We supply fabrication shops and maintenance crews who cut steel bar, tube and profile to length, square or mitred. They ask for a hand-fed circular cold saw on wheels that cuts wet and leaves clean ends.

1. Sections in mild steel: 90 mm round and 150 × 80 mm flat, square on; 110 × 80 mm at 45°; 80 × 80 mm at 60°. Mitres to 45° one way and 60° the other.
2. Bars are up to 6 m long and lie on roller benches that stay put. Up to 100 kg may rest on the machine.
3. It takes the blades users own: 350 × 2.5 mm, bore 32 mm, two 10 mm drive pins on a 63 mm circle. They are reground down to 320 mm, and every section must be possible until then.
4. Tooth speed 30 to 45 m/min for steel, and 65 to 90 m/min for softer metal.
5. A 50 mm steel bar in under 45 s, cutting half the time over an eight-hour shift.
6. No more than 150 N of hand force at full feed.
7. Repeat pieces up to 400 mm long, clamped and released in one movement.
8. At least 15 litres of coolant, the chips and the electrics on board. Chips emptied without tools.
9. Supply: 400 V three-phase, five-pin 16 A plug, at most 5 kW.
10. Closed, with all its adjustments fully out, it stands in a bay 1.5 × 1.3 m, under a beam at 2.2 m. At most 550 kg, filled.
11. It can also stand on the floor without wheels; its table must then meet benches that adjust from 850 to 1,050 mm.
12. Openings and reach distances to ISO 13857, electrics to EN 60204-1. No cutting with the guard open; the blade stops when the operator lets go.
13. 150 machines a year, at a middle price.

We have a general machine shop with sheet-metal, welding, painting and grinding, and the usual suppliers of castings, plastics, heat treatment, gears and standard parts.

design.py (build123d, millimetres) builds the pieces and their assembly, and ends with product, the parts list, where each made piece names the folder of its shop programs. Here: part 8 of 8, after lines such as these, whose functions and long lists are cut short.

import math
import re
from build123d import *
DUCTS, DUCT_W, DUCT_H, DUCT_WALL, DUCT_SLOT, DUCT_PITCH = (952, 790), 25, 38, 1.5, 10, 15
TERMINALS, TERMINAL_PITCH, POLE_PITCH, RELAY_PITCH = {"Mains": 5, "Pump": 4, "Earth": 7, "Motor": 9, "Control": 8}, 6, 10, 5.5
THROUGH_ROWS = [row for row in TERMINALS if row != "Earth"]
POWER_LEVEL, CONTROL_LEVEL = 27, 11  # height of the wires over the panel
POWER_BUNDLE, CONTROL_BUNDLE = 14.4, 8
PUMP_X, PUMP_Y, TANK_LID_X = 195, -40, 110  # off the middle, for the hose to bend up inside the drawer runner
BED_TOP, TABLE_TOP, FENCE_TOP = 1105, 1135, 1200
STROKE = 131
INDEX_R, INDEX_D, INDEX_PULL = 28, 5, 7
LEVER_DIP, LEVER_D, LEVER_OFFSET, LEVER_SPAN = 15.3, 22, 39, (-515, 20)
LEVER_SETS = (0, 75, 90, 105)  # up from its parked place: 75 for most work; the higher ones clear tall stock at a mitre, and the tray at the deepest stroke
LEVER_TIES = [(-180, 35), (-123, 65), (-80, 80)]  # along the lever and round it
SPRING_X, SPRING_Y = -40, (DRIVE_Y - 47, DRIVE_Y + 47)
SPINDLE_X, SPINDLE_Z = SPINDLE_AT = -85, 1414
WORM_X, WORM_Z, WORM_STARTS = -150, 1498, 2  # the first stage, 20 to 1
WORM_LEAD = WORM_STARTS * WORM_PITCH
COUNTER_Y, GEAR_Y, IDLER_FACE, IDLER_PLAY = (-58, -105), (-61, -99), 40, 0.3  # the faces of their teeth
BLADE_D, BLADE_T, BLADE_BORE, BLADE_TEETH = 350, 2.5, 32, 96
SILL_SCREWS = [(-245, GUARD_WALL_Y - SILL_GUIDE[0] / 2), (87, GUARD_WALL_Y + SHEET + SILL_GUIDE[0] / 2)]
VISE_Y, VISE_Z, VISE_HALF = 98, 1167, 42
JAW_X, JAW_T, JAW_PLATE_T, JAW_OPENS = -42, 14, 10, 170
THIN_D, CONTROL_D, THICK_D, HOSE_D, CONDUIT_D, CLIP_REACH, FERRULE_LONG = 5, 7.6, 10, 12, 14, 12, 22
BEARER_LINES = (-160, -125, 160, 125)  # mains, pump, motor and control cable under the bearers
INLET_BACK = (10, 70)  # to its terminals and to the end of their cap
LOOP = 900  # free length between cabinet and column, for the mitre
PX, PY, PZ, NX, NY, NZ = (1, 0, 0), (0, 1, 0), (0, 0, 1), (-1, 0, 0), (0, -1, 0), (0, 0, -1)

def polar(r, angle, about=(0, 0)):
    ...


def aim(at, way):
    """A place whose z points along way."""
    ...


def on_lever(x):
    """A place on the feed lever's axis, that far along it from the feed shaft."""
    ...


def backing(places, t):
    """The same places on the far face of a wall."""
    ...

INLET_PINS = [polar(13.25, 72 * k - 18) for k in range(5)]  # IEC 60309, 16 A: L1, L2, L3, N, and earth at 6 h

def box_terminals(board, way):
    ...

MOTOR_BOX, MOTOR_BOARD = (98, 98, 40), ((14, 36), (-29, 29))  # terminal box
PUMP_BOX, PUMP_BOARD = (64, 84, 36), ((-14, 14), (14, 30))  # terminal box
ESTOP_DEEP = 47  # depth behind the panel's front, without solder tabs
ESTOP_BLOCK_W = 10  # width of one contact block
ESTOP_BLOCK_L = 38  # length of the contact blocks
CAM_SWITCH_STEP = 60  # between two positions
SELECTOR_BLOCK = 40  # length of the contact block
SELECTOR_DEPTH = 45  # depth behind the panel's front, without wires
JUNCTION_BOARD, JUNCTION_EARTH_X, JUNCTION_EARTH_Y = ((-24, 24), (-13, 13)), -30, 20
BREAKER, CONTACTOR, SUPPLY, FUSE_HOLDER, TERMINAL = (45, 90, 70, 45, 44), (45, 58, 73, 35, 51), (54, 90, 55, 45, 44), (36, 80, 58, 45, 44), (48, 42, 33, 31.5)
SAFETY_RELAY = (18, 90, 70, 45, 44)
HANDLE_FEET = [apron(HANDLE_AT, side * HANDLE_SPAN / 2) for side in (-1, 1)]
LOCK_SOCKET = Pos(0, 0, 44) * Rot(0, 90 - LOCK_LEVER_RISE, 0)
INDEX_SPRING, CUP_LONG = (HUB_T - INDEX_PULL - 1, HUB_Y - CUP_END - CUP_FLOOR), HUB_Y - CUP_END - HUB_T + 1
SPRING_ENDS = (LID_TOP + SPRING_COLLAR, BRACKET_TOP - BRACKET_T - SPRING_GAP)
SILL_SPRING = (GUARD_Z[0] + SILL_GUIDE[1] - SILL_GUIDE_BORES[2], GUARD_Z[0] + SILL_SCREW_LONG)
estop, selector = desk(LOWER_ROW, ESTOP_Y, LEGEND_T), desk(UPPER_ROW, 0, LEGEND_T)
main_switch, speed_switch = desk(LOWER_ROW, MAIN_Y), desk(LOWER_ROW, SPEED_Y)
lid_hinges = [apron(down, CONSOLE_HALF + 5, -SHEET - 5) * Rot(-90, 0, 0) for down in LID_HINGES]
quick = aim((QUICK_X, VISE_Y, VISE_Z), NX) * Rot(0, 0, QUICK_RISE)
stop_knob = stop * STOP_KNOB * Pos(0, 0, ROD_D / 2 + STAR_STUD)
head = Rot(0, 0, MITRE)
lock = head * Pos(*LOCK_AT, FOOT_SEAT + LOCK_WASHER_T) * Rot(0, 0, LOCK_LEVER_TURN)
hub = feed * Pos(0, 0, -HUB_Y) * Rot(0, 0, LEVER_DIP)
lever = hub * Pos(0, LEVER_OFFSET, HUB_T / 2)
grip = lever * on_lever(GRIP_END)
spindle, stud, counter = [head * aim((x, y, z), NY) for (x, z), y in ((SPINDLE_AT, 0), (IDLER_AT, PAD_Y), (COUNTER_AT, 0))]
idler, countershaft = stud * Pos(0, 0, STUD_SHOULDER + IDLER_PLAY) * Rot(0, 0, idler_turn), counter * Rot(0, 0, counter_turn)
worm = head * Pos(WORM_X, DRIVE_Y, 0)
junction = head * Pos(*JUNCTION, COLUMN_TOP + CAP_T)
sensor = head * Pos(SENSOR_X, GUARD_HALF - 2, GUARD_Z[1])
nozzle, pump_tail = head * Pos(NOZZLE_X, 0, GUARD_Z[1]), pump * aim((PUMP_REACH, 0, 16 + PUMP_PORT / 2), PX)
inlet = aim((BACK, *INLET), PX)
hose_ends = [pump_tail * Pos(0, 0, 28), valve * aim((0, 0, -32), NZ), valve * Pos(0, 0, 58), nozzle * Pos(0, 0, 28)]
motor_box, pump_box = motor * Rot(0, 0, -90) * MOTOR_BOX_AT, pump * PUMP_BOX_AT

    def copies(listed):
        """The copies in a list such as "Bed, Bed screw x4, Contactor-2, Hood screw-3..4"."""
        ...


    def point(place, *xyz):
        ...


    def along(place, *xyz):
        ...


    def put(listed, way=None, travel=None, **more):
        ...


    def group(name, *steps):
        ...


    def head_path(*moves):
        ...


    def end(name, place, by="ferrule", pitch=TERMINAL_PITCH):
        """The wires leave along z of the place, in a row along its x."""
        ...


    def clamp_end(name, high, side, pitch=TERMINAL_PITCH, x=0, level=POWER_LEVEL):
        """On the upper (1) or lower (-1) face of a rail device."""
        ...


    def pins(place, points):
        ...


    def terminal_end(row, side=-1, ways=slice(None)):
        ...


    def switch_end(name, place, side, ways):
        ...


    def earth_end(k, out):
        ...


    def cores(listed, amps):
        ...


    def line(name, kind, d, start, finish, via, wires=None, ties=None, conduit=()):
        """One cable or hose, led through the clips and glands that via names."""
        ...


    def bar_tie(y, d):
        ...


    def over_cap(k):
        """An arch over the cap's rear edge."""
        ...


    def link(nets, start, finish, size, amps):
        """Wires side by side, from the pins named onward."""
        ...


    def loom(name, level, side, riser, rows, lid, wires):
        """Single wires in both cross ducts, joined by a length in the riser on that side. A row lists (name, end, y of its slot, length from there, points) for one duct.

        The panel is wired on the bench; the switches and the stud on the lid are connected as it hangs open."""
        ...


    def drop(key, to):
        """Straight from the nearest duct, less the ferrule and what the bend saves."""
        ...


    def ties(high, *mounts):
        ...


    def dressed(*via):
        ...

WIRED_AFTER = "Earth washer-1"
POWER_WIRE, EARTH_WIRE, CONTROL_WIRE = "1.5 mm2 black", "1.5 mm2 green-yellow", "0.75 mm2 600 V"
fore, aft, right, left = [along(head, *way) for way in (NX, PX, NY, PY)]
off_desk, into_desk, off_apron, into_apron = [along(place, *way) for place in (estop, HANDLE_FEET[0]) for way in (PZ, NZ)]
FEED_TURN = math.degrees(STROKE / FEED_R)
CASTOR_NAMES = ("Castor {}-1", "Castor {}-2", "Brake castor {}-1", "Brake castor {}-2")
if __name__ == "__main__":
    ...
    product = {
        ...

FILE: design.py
        "springs": [
            *[{"copy": f"Return spring-{k + 1}", "from": ["mitre", point(head, SPRING_X, y, SPRING_ENDS[1])], "to": ["head", point(head, SPRING_X, y, SPRING_ENDS[0])]} for k, y in enumerate(SPRING_Y)],
            *[{"copy": f"Sill spring-{k + 1}", "from": ["mitre", point(head, *at, SILL_SPRING[0])], "to": ["sill", point(head, *at, SILL_SPRING[1])]} for k, at in enumerate(SILL_SCREWS)],
            {"copy": "Index spring-1", "from": ["feed", point(hub, 0, 0, INDEX_SPRING[1])], "to": ["lever", point(hub, 0, 0, INDEX_SPRING[0])]},
        ],
        # Mains: 400 V, three-phase, 10 A, from the five-pin inlet by the mains cable to its terminals and the main switch.
        # Saw motor, 5.4 A: motor breaker, Contactor-1 and Contactor-3 in series, speed switch, motor terminals, motor cable. Thermostats in its winding guard both speeds.
        # Coolant pump, 0.3 A: pump breaker, Contactor-2, pump terminals, pump cable.
        # Control: 24 V DC, 2.5 A, from the control supply behind its fuses. Emergency stop and door switch lie in both channels of the safety relay, which arms only while the trigger is let go
        # and both saw contactors have dropped. Trigger, thermostats and the relay's two contacts feed their coils, and through the coolant selector that of Contactor-2.
        # The control cable runs to the junction box, in a conduit where it hangs free; the cables of door switch and trigger go on from there.
        # Earth: from the mains terminals to the earth terminals, and from these to both motors, the supply and its 0 V, and the studs on cabinet, console, lid and column.
        "harnesses": [
            loom("Power wiring", POWER_LEVEL, 1, 201, [
                [drop("Q1 in", clamp_end("Motor breaker", BREAKER[1], 1, POLE_PITCH)), drop("Q2 in", clamp_end("Pump breaker", BREAKER[1], 1, POLE_PITCH)),
                 drop("F in", clamp_end("Control fuse holder", FUSE_HOLDER[1], 1, FUSE_HOLDER[0] / 2)),
                 *[drop(f"K{k} top", clamp_end(f"Contactor-{k}", CONTACTOR[1], 1, POLE_PITCH, -3)) for k in (1, 2, 3)]],
                [drop("Q1 out", clamp_end("Motor breaker", BREAKER[1], -1, POLE_PITCH)), drop("Q2 out", clamp_end("Pump breaker", BREAKER[1], -1, POLE_PITCH)),
                 drop("F out", clamp_end("Control fuse holder", FUSE_HOLDER[1], -1, FUSE_HOLDER[0] / 2)), drop("G in", clamp_end("Control supply", SUPPLY[1], 1, x=-DUCT_PITCH)),
                 *[drop(f"K{k} foot", clamp_end(f"Contactor-{k}", CONTACTOR[1], -1, POLE_PITCH, -3)) for k in (1, 2, 3)],
                 *[drop(row, terminal_end(row, 1, slice(ways))) for row, ways in (("Mains", 5), ("Pump", 4), ("Motor", 7), ("Earth", 6))], drop("Column", terminal_end("Control", 1, slice(7, 8)))]],
                 {"lead": (63, "tie 1"), "holds": ties(POWER_BUNDLE / 2, 1, 2, 4, 5),
                  "ends": {"S1 in": switch_end("Main switch body", main_switch, -1, 3), "S1 out": switch_end("Main switch body", main_switch, 1, 3),
                           "S2 in": switch_end("Speed switch body", speed_switch, -1, 3), "S2 out": switch_end("Speed switch body", speed_switch, 1, 6), "Lid": earth_end(3, PY)},
                  "runs": [["tie 1", 270, [-418, 156, 705], [-445, 145, 680], [-468, 134, 720], "tie 2"], dressed("tie 2", 154, [-496, 132, 890], [-466, 134, 942], "S1 in"),
                           dressed("tie 2", 134, [-501, 130, 912], "tie 4"), dressed("tie 4", 95, [-500, 50, 914], [-466, 48, 942], "S1 out"), dressed("tie 4", 104, [-500, 40, 914], [-466, 40, 942], "S2 in"),
                           dressed("tie 4", 88, "tie 5"), dressed("tie 5", 106, [-500, -50, 914], [-470, -50, 936], "S2 out"), dressed("tie 5", 70, "Lid")]},
                 [*link("L1 L2 L3", "Mains.1", "S1 in.1", POWER_WIRE, 6), *link("1L1 1L2 1L3", "S1 out.1", "Q1 in.1", POWER_WIRE, 6),
                  *link("1L1 1L2 1L3", "Q1 in.1", "Q2 in.1", POWER_WIRE, 0.5), *link("1L1 1L2", "Q2 in.1", "F in.1", POWER_WIRE, 0.2), *link("5L1 5L2", "F out.1", "G in.1", POWER_WIRE, 0.2),
                  *link("2L1 2L2 2L3", "Q1 out.1", "K1 foot.1", POWER_WIRE, 5.4), *link("6L1 6L2 6L3", "K1 top.1", "K3 top.1", POWER_WIRE, 5.4),
                  *link("3L1 3L2 3L3", "K3 foot.1", "S2 in.1", POWER_WIRE, 5.4), *link("U1 V1 W1 U2 V2 W2", "S2 out.1", "Motor.1", POWER_WIRE, 5.4),
                  *link("4L1 4L2 4L3", "Q2 out.1", "K2 top.1", POWER_WIRE, 0.3), *link("PU PV PW", "K2 foot.1", "Pump.1", POWER_WIRE, 0.3),
                  *[["PE", f"Earth.{k + 1}", to, EARTH_WIRE, 0] for k, to in enumerate(("Pump.4", "Mains.5", "Motor.7", "G in.3", "Column.1", "Lid.1"))]]),
            loom("Control wiring", CONTROL_LEVEL, -1, 412, [
                [*[drop(f"K{k} mirror", clamp_end(f"Contactor-{k}", CONTACTOR[1], 1, x=DUCT_PITCH, level=CONTROL_LEVEL)) for k in (1, 3)],
                 *[drop(key, clamp_end("Safety relay", SAFETY_RELAY[1], 1, RELAY_PITCH, level=level)) for key, level in (("A sends", POWER_LEVEL), ("A out", CONTROL_LEVEL))]],
                [*[drop(f"K{k} coil", clamp_end(f"Contactor-{k}", CONTACTOR[1], -1, x=DUCT_PITCH, level=CONTROL_LEVEL)) for k in (1, 2, 3)],
                 *[drop(key, clamp_end("Safety relay", SAFETY_RELAY[1], -1, RELAY_PITCH, level=level)) for key, level in (("A reads", POWER_LEVEL), ("A supply", CONTROL_LEVEL))],
                 drop("G out", clamp_end("Control supply", SUPPLY[1], 1, x=DUCT_PITCH)), drop("Control", terminal_end("Control", 1, slice(7))),
                 drop("Motor", terminal_end("Motor", 1, slice(7, 9))), drop("Earth", terminal_end("Earth", 1, slice(6, 7)))]],
                 {"lead": (96, "tie 9"), "holds": ties(CONTROL_BUNDLE / 2, 9, 3, 6, 7, 8),
                  "ends": {**{f"Stop {key}": end("Emergency stop contacts", estop * aim((side * ESTOP_BLOCK_L / 2, 0, 8 - ESTOP_DEEP), (side, 0, 0)), pitch=ESTOP_BLOCK_W) for key, side in (("in", -1), ("out", 1))},
                           **{f"S3 {key}": end("Coolant selector contacts", selector * aim((side * SELECTOR_BLOCK / 2, 0, 8 - SELECTOR_DEPTH), (side, 0, 0))) for key, side in (("in", -1), ("out", 1))}},
                  "runs": [["tie 9", 315, [-415, 136, 690], [-438, 148, 658], [-468, 158, 700], "tie 3"], dressed("tie 3", 217, [-506, 155, 930], [-461, 155, 977], "tie 6"),
                           dressed("tie 6", 80, "tie 7"), dressed("tie 7", 80, "tie 8"), dressed("tie 6", 115, [-456, 96, 976], [-424, 90, 981], "S3 in"), dressed("tie 7", 125, [-456, -20, 975], [-440, -48, 978], [-422, -48, 980], "S3 out"),
                           dressed("tie 8", 95, [-461, -76, 975], [-464, -80, 933], "Stop in"), dressed("tie 8", 171, [-461, -166, 977], [-464, -166, 933], "Stop out")]},
                 [[net, start, finish, CONTROL_WIRE + (" dark blue" if net == "0V" else " red"), 0.3] for net, start, finish in (
                     ("+24V", "G out.1", "A supply.1"), ("+24V", "A supply.1", "Control.5"),
                     ("CH1", "A sends.1", "Stop in.1"), ("READY1", "Stop out.1", "Control.1"), ("SHUT1", "Control.2", "A reads.1"),
                     ("CH2", "A sends.2", "Stop in.2"), ("READY2", "Stop out.2", "Control.3"), ("SHUT2", "Control.4", "A reads.2"),
                     ("REST", "Control.6", "K1 mirror.1"), ("DROPPED", "K1 mirror.2", "K3 mirror.1"), ("ARM", "K3 mirror.2", "A sends.3"),
                     ("RUN", "Control.7", "Motor.1"), ("COOL", "Motor.2", "A reads.3"), ("COOL", "A reads.3", "A supply.3"),
                     ("SAW1", "A out.1", "K1 coil.1"), ("SAW2", "A out.3", "K3 coil.1"), ("SAW1", "K1 coil.1", "S3 in.1"), ("PUMP", "S3 out.1", "K2 coil.1"),
                     ("0V", "G out.2", "K1 coil.2"), ("0V", "K1 coil.2", "K3 coil.2"), ("0V", "K3 coil.2", "A supply.2"), ("0V", "A supply.2", "K2 coil.2"))] + [["PE", "G out.3", "Earth.1", EARTH_WIRE, 0]]),
            *[{"name": f"{name} earth", "after": WIRED_AFTER, "ends": {"terminal": start, "stud": earth_end(k, out)}, "runs": [["terminal", length, "stud"]], "wires": [["PE", "terminal.1", "stud.1", EARTH_WIRE, 0]]}
              for k, name, start, out, length in (
                  (1, "Cabinet", terminal_end("Earth", -1, slice(1, 2)), PZ, 95), (2, "Console", terminal_end("Earth", -1, slice(5, 6)), PZ, 95),
                  (4, "Column", end("Junction box", junction * aim((JUNCTION_EARTH_X, JUNCTION_EARTH_Y, 7), PY)), right, 44))],
            line("Mains cable", "5x1.5 cable", THICK_D, {**end("Mains inlet", *backing([inlet], INLET_BACK[0])), **pins(inlet, [(*pin, -INLET_BACK[0]) for pin in INLET_PINS])}, terminal_end("Mains"),
                 [63, "Gland-5", 195, "Cable clip-2", 375, "Cable clip-1", 215, [-320, -160, 940], "bar", 300, [-300, -165, 660], "Gland-1", 190, [-438, -120, 588], [-427, -93, 635]],
                 cores("L1 brown, L2 black, L3 grey, N blue, PE green-yellow", 6), bar_tie(BEARER_LINES[0], THICK_D)),
            line("Pump cable", "4x1.5 cable", THICK_D, end("Coolant pump", pump_box * box_terminals(PUMP_BOARD, NY)), terminal_end("Pump"),
                 [59, "Gland-6", 1100, [250, -10, 760], [200, 90, 700], [130, 40, 540], [100, -90, 580], [170, -125, 860], "Cable clip-4", 375, "Cable clip-3", 215, [-320, -125, 940], "bar", 245, [-320, -135, 680], "Gland-2", 109, [-425, -132, 630]],
                 cores("PU brown, PV black, PW grey, PE green-yellow", 0.3), bar_tie(BEARER_LINES[1], THICK_D)),
            line("Motor cable", "9x1 flex cable", THICK_D, end("Motor housing", motor_box * box_terminals(MOTOR_BOARD, NX)), terminal_end("Motor"),
                 [66, "Gland-7", 645, point(head, -245, -60, 1890), point(head, -190, 15, 1850), point(head, -40, 30, 1720), "Cable clip-8", 366, *over_cap(0), "Cable clip-7",
                  LOOP, [255, 120, 1260], [190, 440, 1100], "Gland-4", 190, "Cable clip-6", 375, "Cable clip-5", 215, [-320, 160, 940], "bar", 300, [-300, 165, 660],
                  "Gland-3", 255, [-435, 80, 585], [-425, 0, 625]],
                 cores("U1 black, V1 black, W1 black, U2 black, V2 black, W2 black, PE green-yellow", 5.4) + [[net, str(pin), str(pin), "black", 0.3] for net, pin in (("RUN", 8), ("COOL", 9))], bar_tie(BEARER_LINES[2], THICK_D)),
            line("Control cable", "8x0.5 flex cable", CONTROL_D, end("Junction box", junction * box_terminals(JUNCTION_BOARD, PY)), terminal_end("Control"),
                 [34, "Small gland-2", 360, point(head, 230, -22, 1663), point(head, 264, -20, 1643), point(head, 268, -28, 1590), "Conduit clip-1", LOOP, [290, 70, 1270], [280, 420, 1100], "Conduit gland-1", 275, "Control clip-2", 375, "Control clip-1",
                  215, [-315, 125, 950], "bar", 240, [-330, 135, 670], "Small gland-1", 125, [-430, 118, 632]],
                 cores("READY1 black, SHUT1 black, READY2 black, SHUT2 black, +24V black, REST black, RUN black, PE green-yellow", 0.3), bar_tie(BEARER_LINES[3], CONTROL_D), ("Conduit clip-1", "Conduit gland-1")),
            line("Sensor cable", "4x0.25 flex cable", THIN_D, end("Door sensor", sensor * aim((20, -13, 6), PX), "lead"), end("Junction box", junction * box_terminals(JUNCTION_BOARD, NX)),
                 [115, "Small clip-1", 178, point(head, 55, 29, 1636), point(head, 100, 8, 1652), "Small clip-2", 125, point(head, 118, -58, 1656), point(head, 118, -98, 1660), "Mini gland-1", 28],
                 cores("READY1 black, SHUT1 blue, READY2 white, SHUT2 brown", 0.05)),
            line("Trigger cable", "3x0.5 flex cable", THIN_D, end("Trigger grip", grip * aim((0, -10.5, 9.5), PX), "lead"), end("Junction box", junction * box_terminals(JUNCTION_BOARD, NY)),
                 [291, *[point(lever * on_lever(x), 0, *off) for x, *off in ((-402, -24, 12), (-352, -22, 16), (-306, -2, 18), (-260, 17, 14), (-220, 20, 9))], "tie 1", 59, "tie 2", 41, "tie 3",
                  192, *[point(hub, *p) for p in ((-52, 45, 33.5), (-22, 54, 33.5), (8, 62, 29), (19, 64, 13), (6, 57, -3), (-15, 46, -4))], "Small clip-5",
                  255, *[point(hub, *polar(54, turn), z) for turn, z in ((175, -4), (215, -7), (255, -12), (295, -17))], "Small clip-3", 147, "Small clip-4", 143, point(head, 180, -205, 1658), "Mini gland-2", 34],
                 cores("+24V brown, REST grey, RUN black", 0.3),
                 {f"tie {k + 1}": {"tie": "Feed lever-1", "at": point(lever * on_lever(x), 0, *polar((LEVER_D + THIN_D) / 2 + 0.1, turn)), "along": along(lever * on_lever(x), *PX)} for k, (x, turn) in enumerate(LEVER_TIES)}),
            line("Pump hose", "black PVC hose", HOSE_D, end("Pump hose tail", hose_ends[0], "fitting"), end("Coolant valve body", hose_ends[1], "fitting"),
                 [1200, [PUMP_X, 130, 480], [150, 170, 720], [60, 220, 640], [130, 240, 500], [230, 200, 620], [222, 190, 860]]),
            line("Blade hose", "black PVC hose", HOSE_D, end("Coolant nozzle", hose_ends[3], "fitting"), end("Coolant valve body", hose_ends[2], "fitting"),
                 [252, point(head, 25, 0, 1700), "Hose clip-2", 370, *over_cap(1), "Hose clip-1", LOOP, [275, 100, 1265], [235, 440, 1100]]),
        ],
        "drives": [{"joint": "motor", "by": copies("Motor housing, Motor shaft"), "rated": 12.3, "peak": 27, "speed": 8400, "brake": False}],  # the low speed; the high one is twice it, at 8.2 N m
        "tools": [{"on": "Blade-1", "at": point(spindle, 0, -BLADE_D / 2, 0), "payload_kg": 0}, {"on": "Turntable-1", "at": [SPINDLE_X, 0, TABLE_TOP], "payload_kg": 100}],
        "fills": [{"in": "Tank-1", "of": "water", "litres": 20}, {"in": "Gear housing-1", "of": "mineral oil", "litres": 1.6}],
        "order": [
            put("Trolley side x2"), put("Trolley end x2", PZ, 60), put("Castor pad x4, Trolley nut x4", NZ, 30),
            *[put(", ".join(name.format(part) for part in ("plate", "fork", "wheel", "pedal")[:3 + (k > 1)]), NZ, 30) for k, name in enumerate(CASTOR_NAMES)],
            *[put(", ".join(f"Castor bolt-{k}..{k + 1}" for k in range(2 + side, 16, 4)), path=[[0, 0, -12.5], [150 * side, 0, 0]]) for side in (-1, 1)],
            group("right wall", put("Cabinet right"), put("Track pad-1", PY, 20), put("Cover strip-1", NX, 20), put("Drawer runner-2", PY, 150)),
            group("left wall", put("Cabinet left"), put("Track pad-2", NY, 20), put("Cover strip-2", NX, 20), put("Drawer runner-1", NY, 150)),
            group("front wall", put("Cabinet front"), put("Console nut x4", PX, 20), put("Earth stud-1", NX, 20)), group("back wall", put("Cabinet back"), put("Inlet nut x4", NX, 20)),
            group("cabinet", put("Cabinet floor"), put("Tank guide, Tank skid x2", PZ, 40), put("@right wall", NY, 150), put("@left wall", PY, 150), put("@front wall", NX, 20), put("@back wall", PX, 20),
                  put("Chute", PZ, 500), put("Cable bar x2", PZ, 230), put("Bed bearer x2", PZ, 40), put("Tray", PZ, 20), put("Tray plug", NY, 20), put("Cabinet plug", NX, 20)),
            put("@cabinet", PZ, 60),
            put("Floor bolt-1, Floor bolt-3", path=[[0, 0, 80], [0, 280, 0], [600, 0, 0]]), put("Floor bolt-2, Floor bolt-4", path=[[0, 0, 80], [0, -280, 0], [600, 0, 0]]),
            put("Cable clip x6, Control clip x2", path=[[0, 0, -400], [650, 0, 0]]), put("Clip screw x8", path=[[0, 0, -400], [650, 0, 0]]),
            group("inlet", put("Mains inlet, Mains inlet pin x5"), put("Gland-5", NX, 20)), put("@inlet", PX, 110), put("Inlet screw x4", PX, 60),
            put("Gland-4, Conduit gland-1", PY, 20), put("Coolant valve body, Coolant valve handle", PY, 50),
            *[put(listed, path=[[0, -200, 0], [0, 0, -350], [200, 0, 0]]) for listed in ("Gland nut-4..5, Valve nut", "Hose ferrule-2")], put("Hose ferrule-3", PY, 30),
            group("tank lid", put("Tank lid"), put("Pump nut x4", NZ, 40)),
            group("tank", put("Tank"), put("Tank baffle", PZ, 160), put("Tank handle, Tank socket x2", PX, 20), put("Tank drain plug, Tank glass", PX, 40),
                  put("Tank nut x2", path=[[0, 10, 0], [0, 0, 30]]), put("Tank nut-3..4", path=[[0, -10, 0], [0, 0, 30]]),
                  put("@tank lid", PZ, 40), put("Tank screw x2", NY, 20), put("Tank screw-3..4", PY, 20),
                  put("Coolant pump", PZ, 140), put("Pump screw x4", PZ, 180), put("Pump hose tail", PY, 100), put("Hose ferrule-1", PY, 100), put("Gland-6", PZ, 30)),
            put("@tank", PX, 650),
            group("column", put("Column"), put("Feed bush-1", right, 160), put("Feed bush-2", right, 40), put("Swivel washer", right, 20), put("Swivel handle", right, 30), put("Column way", fore, 30), put("Way screw x5", fore, 50),
                  put("Small clip-3..4", right, 20), put("Column clip screw-8..9", right, 20)),
            group("table", put("Bed"), put("Guide T-nut, Clamp T-nut", PY, 210), put("Pivot bush, Slot pin x2, Fence dowel x2", PZ, 60), put("Table nipple", PY, 20),
                  put("Turntable", PZ, 60), put("Column dowel x2", PZ, 30), put("Pivot keeper", NZ, 60), put("Keeper bolt", NZ, 70),
                  put("Fence", PZ, 50), put("Fence screw x4", PZ, 120), put("Toe screw x4", NZ, 110), put("@column", PZ, 80), put("Column screw-1", path=head_path((0, 0, 50), (-70, -70, 0), (0, -150, 0))),
                  put("Column screw-2", path=head_path((0, 0, 50), (0, -120, 0))), put("Column screw-3..4", path=head_path((0, 0, 50), (0, 250, 0))),
                  put("Lock washer", aft, 80), put("Lock nut", aft, 80), put("Lock bolt", NZ, 180), put("Lock bolt screw", aft, 50), put("Lock lever", along(lock * LOCK_SOCKET, *PZ), 60)),
            put("Bed O-ring x4", PZ, 120), put("@table", PZ, 120),
            *[put(f"{name}-{k}, {name}-{k + 2}", path=[[0, 0, 120], [0, y, 0]]) for name in ("Bed screw ring", "Bed screw") for k, y in ((1, -150), (2, 150))],
            group("vise screw", put("Quick hub"), put("Quick lever", along(quick, *NX), 20), put("Vise bearing seat, Vise bearing balls, Vise bearing washer", NX, 20), put("Vise screw", NX, 410),
                  put("Thrust washer", PX, 350), put("Screw collar", PX, 350), put("Collar pin", PZ, 50)),
            group("vise", put("Vise block"), put("Vise arm", PX, 260), put("Vise gib", NX, 390), put("Vise gib screw x4", PY, 60), put("Vise gib nut x4", PY, 50),
                  put("Vise oiler", PZ, 30), put("Jaw plate", PX, 20), put("Jaw screw x2", PX, 30), put("Vise end plate", NX, 20), put("End plate screw x2", NX, 50), put("@vise screw", NX, 380),
                  put("Drag screw, Handwheel key", NZ, 40), put("Handwheel", NX, 60), put("Handwheel washer", NX, 30), put("Handwheel screw", NX, 30), put("Bar clamp", PZ, 20), put("Bar clamp bolt", PZ, 40)),
            put("@vise", PZ, 100), put("Guide screw", PZ, 130), put("Clamp spacer", PZ, 90), put("Clamping lever stud, Clamping lever", PZ, 140),
            group("worm wheel", put("Wheel hub"), put("Rim key-1", along(countershaft, *PY), 20), put("Rim key-2", along(countershaft, *NY), 20), put("Worm wheel", right, 70)),
            group("countershaft", put("Countershaft"), put("Wheel key-1", along(countershaft, *PY), 30), put("Wheel key-2", along(countershaft, *NY), 30)),
            group("spindle", put("Spindle"), put("Drive pin x2", left, 30)), group("idler", put("Idler gear"), put("Idler bush", left, 40)),
            group("worm", put("Worm"), put("Worm bearing outer, Worm bearing inner", PZ, 80), put("Worm circlip", PZ, 60)),
            group("lantern", put("Motor lantern"), put("Worm seal", PZ, 60)), group("cover", put("Bearing cover"), put("Cover O-ring", left, 20)),
            group("chip wheel", put("Chip wheel block"), put("Chip wheel arm", left, 20), put("Chip axle washer", left, 20), put("Chip wheel", left, 20),
                  put("Chip wheel bush", left, 30), put("Chip wheel axle", left, 40), put("Chip axle nut", right, 20)),
            group("head", put("Gear housing"), put("Foot bearing cup, Foot bearing needles", PZ, 250), put("Nose bearing cup, Nose bearing cone", left, 50), put("Spindle seal", left, 20),  # each is pressed to a shoulder of its own
                  put("Spindle gear", PZ, 250), put("@spindle", left, 200),
                  put("Spindle spacer", right, 70), put("Tail circlip", right, 50), put("Tail bearing cup, Tail bearing cone", right, 50), put("Tab washer", right, 30), put("Spindle nut", right, 30), put("@cover", right, 20), put("Cover screw x4", right, 30),
                  put("@idler", path=head_path((0, -IDLER_FACE - 5, 0), (0, 0, 180))), put("Idler stud", left, 80), *[put(name, path=head_path((0, -20, 0), (0, 0, 160))) for name in ("Idler shim", "Idler circlip")],
                  put("@worm wheel", path=head_path((-15, 0, 0), (0, 0, 180))), put("@countershaft", left, 170),
                  *[put(listed.format(k), way, 50) for listed in ("Countershaft bearing cup-{0}, Countershaft bearing cone-{0}", "Countershaft shim-{}", "Countershaft circlip-{}", "Sealing cap-{}")
                    for k, way in ((1, left), (2, right))],
                  put("Lid dowel x2", PZ, 80), put("Lid gasket", PZ, 80), put("Gearbox lid", PZ, 80), put("Gearbox lid screw x4", PZ, 80), put("@worm", PZ, 200, lead=WORM_LEAD, at=point(worm, 0, 0, WORM_Z)),
                  put("Lantern O-ring", PZ, 70), put("@lantern", PZ, 70),
                  *[put(f"Lantern screw-{k}, Lantern screw-{k + 2}", path=head_path((0, 0, 27), (0, y, 0))) for k, y in ((1, -100), (2, 100))],
                  put("Breather", PZ, 80), put("Motor housing, Motor cowl, Motor shaft", PZ, 70),
                  put("Motor bolt x2", path=head_path((0, 0, -27), (0, 160, 0))), put("Motor bolt-3..4", path=head_path((0, 0, -27), (0, -100, 0))), put("Guard shutter", left, 40), put("Shutter screw x2", PZ, 370), put("Spring foot x2", PZ, 370),
                  put("Sight glass, Oil filler, Slide nipple", right, 20), put("Drain plug", NZ, 20), put("Gallery plug", left, 70),
                  put("Way wiper", NZ, 30), put("Wiper retainer", NZ, 30), put("Wiper screw x4", NZ, 40),
                  put("Rack dowel", aft, 60), put("Rack", aft, 50), put("Rack screw x2", aft, 60), put("Gib", PZ, 250), put("Chip block dowel", fore, 20),
                  put("@chip wheel", fore, 30), put("Chip block washer", fore, 60), put("Chip block screw", fore, 80)),
            put("@head", PZ, 290), put("Gib screw x4", right, 50), put("Gib nut x4", right, 30),
            put("Pinion", path=head_path((63.5, 0, 0), (0, 0, 330))),
            group("feed shaft", put("Feed shaft"), put("Index disc", right, 100), put("Disc pin", PZ, 60)), put("@feed shaft", right, 170), put("Pinion pin", PZ, 270),
            group("cap", put("Column cap"), put("Earth stud-4", PZ, 20)),
            put("Depth rod", PZ, 340), put("Depth rod nut", PZ, 320), put("Buffer", PZ, 320), put("@cap", PZ, 300), put("Cap screw x4", PZ, 40), put("Depth nut-1", PZ, 170), put("Depth nut-2", PZ, 160),
            group("guard wall", put("Guard wall"), put("Flap pivot, Sill guide-1", right, 30), put("Sill guide-2", left, 30)),
            group("guard", put("Guard rim"), put("@guard wall", right, 30), put("Guard stay", PZ, 40), put("Guard brow, Guard nose", fore, 90), put("Guard cheek", left, 40), put("Hinge pin half x2", left, 30),
                  put("Door nut", path=head_path((10, 0, 0), (0, 40, 0))), put("Coolant nozzle", PZ, 50), put("Hose ferrule-4", PZ, 40), put("Nozzle nut", path=head_path((0, 0, -10), (0, 90, 0))),
                  put("Door sensor", PZ, 20), put("Sensor screw x2", PZ, 20)),
            put("@guard", PZ, 690), put("Gland-7", PZ, 120), put("Guard screw x2", path=head_path((-60, 0, 0), (0, 300, 0))), put("Stay screw x2", PZ, 300),
            put("Guard sill", path=head_path((0, 0, -2), (-26, 0, 0), (0, 300, 0))),
            *[put(f"{name}-{k}", path=head_path((0, 0, 50), (x, 0, 0), (0, y, 0))) for name in ("Sill spring", "Sill screw") for k, x, y in ((1, 30, -130), (2, -30, 300))], put("Sill nut x2", NZ, 15),
            *[put(name, left, 300) for name in ("Flap sleeve", "Guard flap", "Guard leaf", "Flap washer", "Flap nut")],
            put("Blade", path=head_path((0, 14, 0), (-16, 0, 3), (0, 300, 0))), put("Blade flange", left, 300), put("Blade screw", left, 300),
            group("door", put("Guard door"), put("Skirt nut x3", right, 60), put("Door sill", right, 60), put("Hinge cup half x2", left, 20), put("Splash skirt", left, 20), put("Skirt bar", left, 20), put("Skirt screw x3", left, 20),
                  put("Magnet nut x2", NZ, 20), put("Door magnet", PZ, 20), put("Magnet screw x2", PZ, 30)),
            put("@door", path=head_path((0, 0, 25), (-12, 0, 0), (0, 300, 0))), put("Door screw", fore, 30),
            put("Return spring x2", PZ, 350), put("Spring plug x2", PZ, 40),
            group("spring bracket", put("Spring bracket"), put("Spring screw x2", PZ, 210), put("Spring lock nut x2", NZ, 200)), put("@spring bracket", PZ, 300), put("Bracket screw x4", PZ, 40),
            group("lever", put("Lever hub"), put("Index pin x2", left, 30), put("Feed lever", along(lever, *NX), 90), put("Lever pin", right, 40), put("Trigger grip, Trigger", along(grip, *NX), 70),
                  put("Grip screw", along(grip, *NZ), 20), put("Small clip-5", left, 20), put("Hub clip screw", left, 20)),
            put("@lever", right, 90), put("Index spring", right, 60), put("Spring cup", right, 60), put("Cup washer", right, 20), put("Cup screw", right, 30),
            group("junction box", put("Junction box"), put("Small gland-2", left, 20), put("Mini gland-1", fore, 20), put("Mini gland-2", right, 20)),
            put("@junction box", PZ, 50), put("Junction box screw x2", PZ, 50), put("Earth washer-4", PZ, 30),
            put("Cable clip-7, Hose clip-1, Conduit clip-1", aft, 30), put("Column clip screw x3", aft, 30), put("Cable clip-8, Hose clip-2, Small clip x2", PZ, 60), put("Column clip screw-4..7", PZ, 60),
            put("Stop rod nut", path=[[0, -20, 20], [0, -150, 0]]), put("Stop rod", NY, 110),
            group("length stop", put("Stop arm"), put("Stop pin", PY, 60), put("Stop pin nut-1", NY, 30), put("Stop pin nut-2", NY, 30), put("Star knob, Star knob stud", along(stop_knob, *PZ), 30)), put("@length stop", NY, 590),
            put("Roller bracket", PY, 20), put("Roller bracket screw x4", PY, 30), put("Roller axle, Roller tube", PZ, 50), put("Roller screw-1", NX, 30), put("Roller screw-2", PX, 30),
            group("panel", put("Mounting plate"), put("Mounting rail x2, Cross duct x2", NX, 20), put("Riser duct x2", NX, 50), put("Rail screw x4, Duct screw x8", NX, 50),
                  put("Motor breaker, Safety relay, Pump breaker, Control supply, Tie mount-1, Tie mount-9", NX, 50), put("Control fuse holder", NX, 100),
                  *[put(f"{row} terminals, {row} terminal clamp x{TERMINALS[row]}", NX, 100) for row in THROUGH_ROWS],
                  put("Earth terminals, Earth terminal bar", NX, 100), put("Contactor x2, Rail end stop x5", NX, 100), put("Contactor-3", NX, 100)),
            group("console frame", put("Console frame"), put("Console lid nut-1, Console lid nut-4", into_desk, 20), put("Console lid nut-2..3, Console lid nut-5..6", into_apron, 20)),
            group("console", put("Console body"), put("Plate stud x4, Earth stud-2", NX, 140), put("Console floor", NZ, 20), put("Lid hinge pin half x2", PY, 20),
                  put("@console frame", NX, 140), put("Console seal", NX, 140),
                  put("Gland x3, Small gland", PX, 20), put("Gland nut x3, Small gland nut", NX, 140), put("Console plug", NY, 20), put("Plate spacer x4", NX, 140), put("@panel", NX, 140), put("Plate nut x4", NX, 140)),
            put("@console", NX, 40), put("Console screw x4", NX, 150), put("Earth washer x2", NX, 150), put("Earth nut x2", NX, 150), put("Earth nut-4", PZ, 30),
            put("Cross duct cover x2", NX, 110), put("Riser duct cover x2", NX, 110), put("Junction lid", PZ, 30), put("Junction lid screw x4", PZ, 30),
            put("Motor box lid", fore, 30), put("Motor box screw x4", fore, 30), put("Pump box lid", PX, 40), put("Pump box screw x4", PX, 40),
            group("hood", put("Hood front"), put("Hood back", path=head_path((10, 10, 0))), put("Hatch nut x4", path=head_path((0, -10, 0), (0, 0, 300))), put("Hood roof", PZ, 20), put("Hood tab", PZ, 20)),
            put("@hood", PZ, 540), put("Hood screw x2", left, 30), put("Hood screw-3..4", PZ, 30), put("Hood hatch", left, 20), put("Hatch screw x4", left, 20),
            group("desk", put("Console lid"), put("Lid hinge cup half x2", PY, 20), put("Tie mount-2..5", into_apron, 20), put("Tie mount-6..8", into_desk, 20),
                  put("Emergency stop disc, Legend plate, Blanking plug x2", off_desk, 20), put("Blanking plug-3", off_apron, 20),
                  put("Emergency stop body, Emergency stop head", off_desk, 30), put("Coolant selector head, Coolant selector handle", off_desk, 30),
                  put("Emergency stop nut, Coolant selector nut", into_desk, 30), put("Emergency stop contacts, Coolant selector contacts", into_desk, 30),
                  put("Main switch body, Speed switch body", into_desk, 30), put("Main switch plate, Speed switch plate", off_desk, 30),
                  put("Switch screw x8", off_desk, 30), put("Main switch face, Speed switch face", off_desk, 30), put("Main switch knob, Main switch hasp, Speed switch knob", off_desk, 30),
                  put("Earth stud-3", into_apron, 30), put("Earth washer-3", into_apron, 30), put("Earth nut-3", into_apron, 30)),
            put("@desk", path=[along(lid_hinges[0], 0, 0, 25), [0, 100, 0]], turn={"at": point(lid_hinges[0], 0, 0, 0), "axis": along(lid_hinges[0], *NZ), "angle": 90}),
            put("Console lid screw-1, Console lid screw-4", off_desk, 20),
            put("Console lid screw-2..3, Console lid screw-5..6", off_apron, 20),
            group("drawer", put("Drawer pan"), put("Drawer front", NX, 20), put("Drawer cheek-1", NY, 20), put("Drawer cheek-2", PY, 20), put("Drawer handle", off_apron, 20), put("Handle screw x2", path=[along(HANDLE_FEET[0], 0, 0, -20), [20, 0, -110], [30, 0, 0], [0, 0, -200]])),
            put("@drawer", NX, 500), put("Rear cover", PX, 20), put("Rear cover screw x6", PX, 20),
        ],
        "show": [
            {"move": {"lever.slide": INDEX_PULL}, "seconds": 0.2}, {"move": {"lever.turn": -LEVER_SETS[1]}, "seconds": 0.7}, {"move": {"lever.slide": 0, "mitre lock": 30}, "seconds": 0.2},
            {"move": {"mitre": 36, "handwheel": -1800}, "seconds": 1.2}, {"move": {"mitre lock": 0, "speed switch": CAM_SWITCH_STEP, "trigger": 4}, "seconds": 0.3},
            {"move": {"feed": FEED_TURN, "motor": 16800}, "seconds": 2, "steady": True}, {"move": {"feed": 0, "motor": 25200}, "seconds": 1, "steady": True},
        ],
        "spec": {
            "volts": 400, "watts": 4000,
            "work": [{"drive": "feed", "by": "arm", "out": "head", "travel": STROKE, "newtons": 500}, {"drive": "handwheel", "by": "hand", "out": "jaw", "travel": JAW_OPENS}],
            "grams": 450000,
            "mates": [["Spindle-1", "saw arbor 32"], ["Bed-1", "T-slot 14"], ["Motor housing-1", "IEC 90 B14 motor"], ["Motor lantern-1", "PCD 115"]],
            "loads": [{"joint": "spindle", "newton_metres": 385}, {"joint": "motor", "newton_metres": 12.3}, {"on": "Fence-1", "newtons": 9000, "way": list(PX), "at": [0, VISE_Y, VISE_Z]}],
            "flows": [{"of": "water", "bar": 0.4, "in": point(pump_tail, 0, 0, 5), "out": point(nozzle, 0, 0, -5), "bore": 5}],
        },
    }
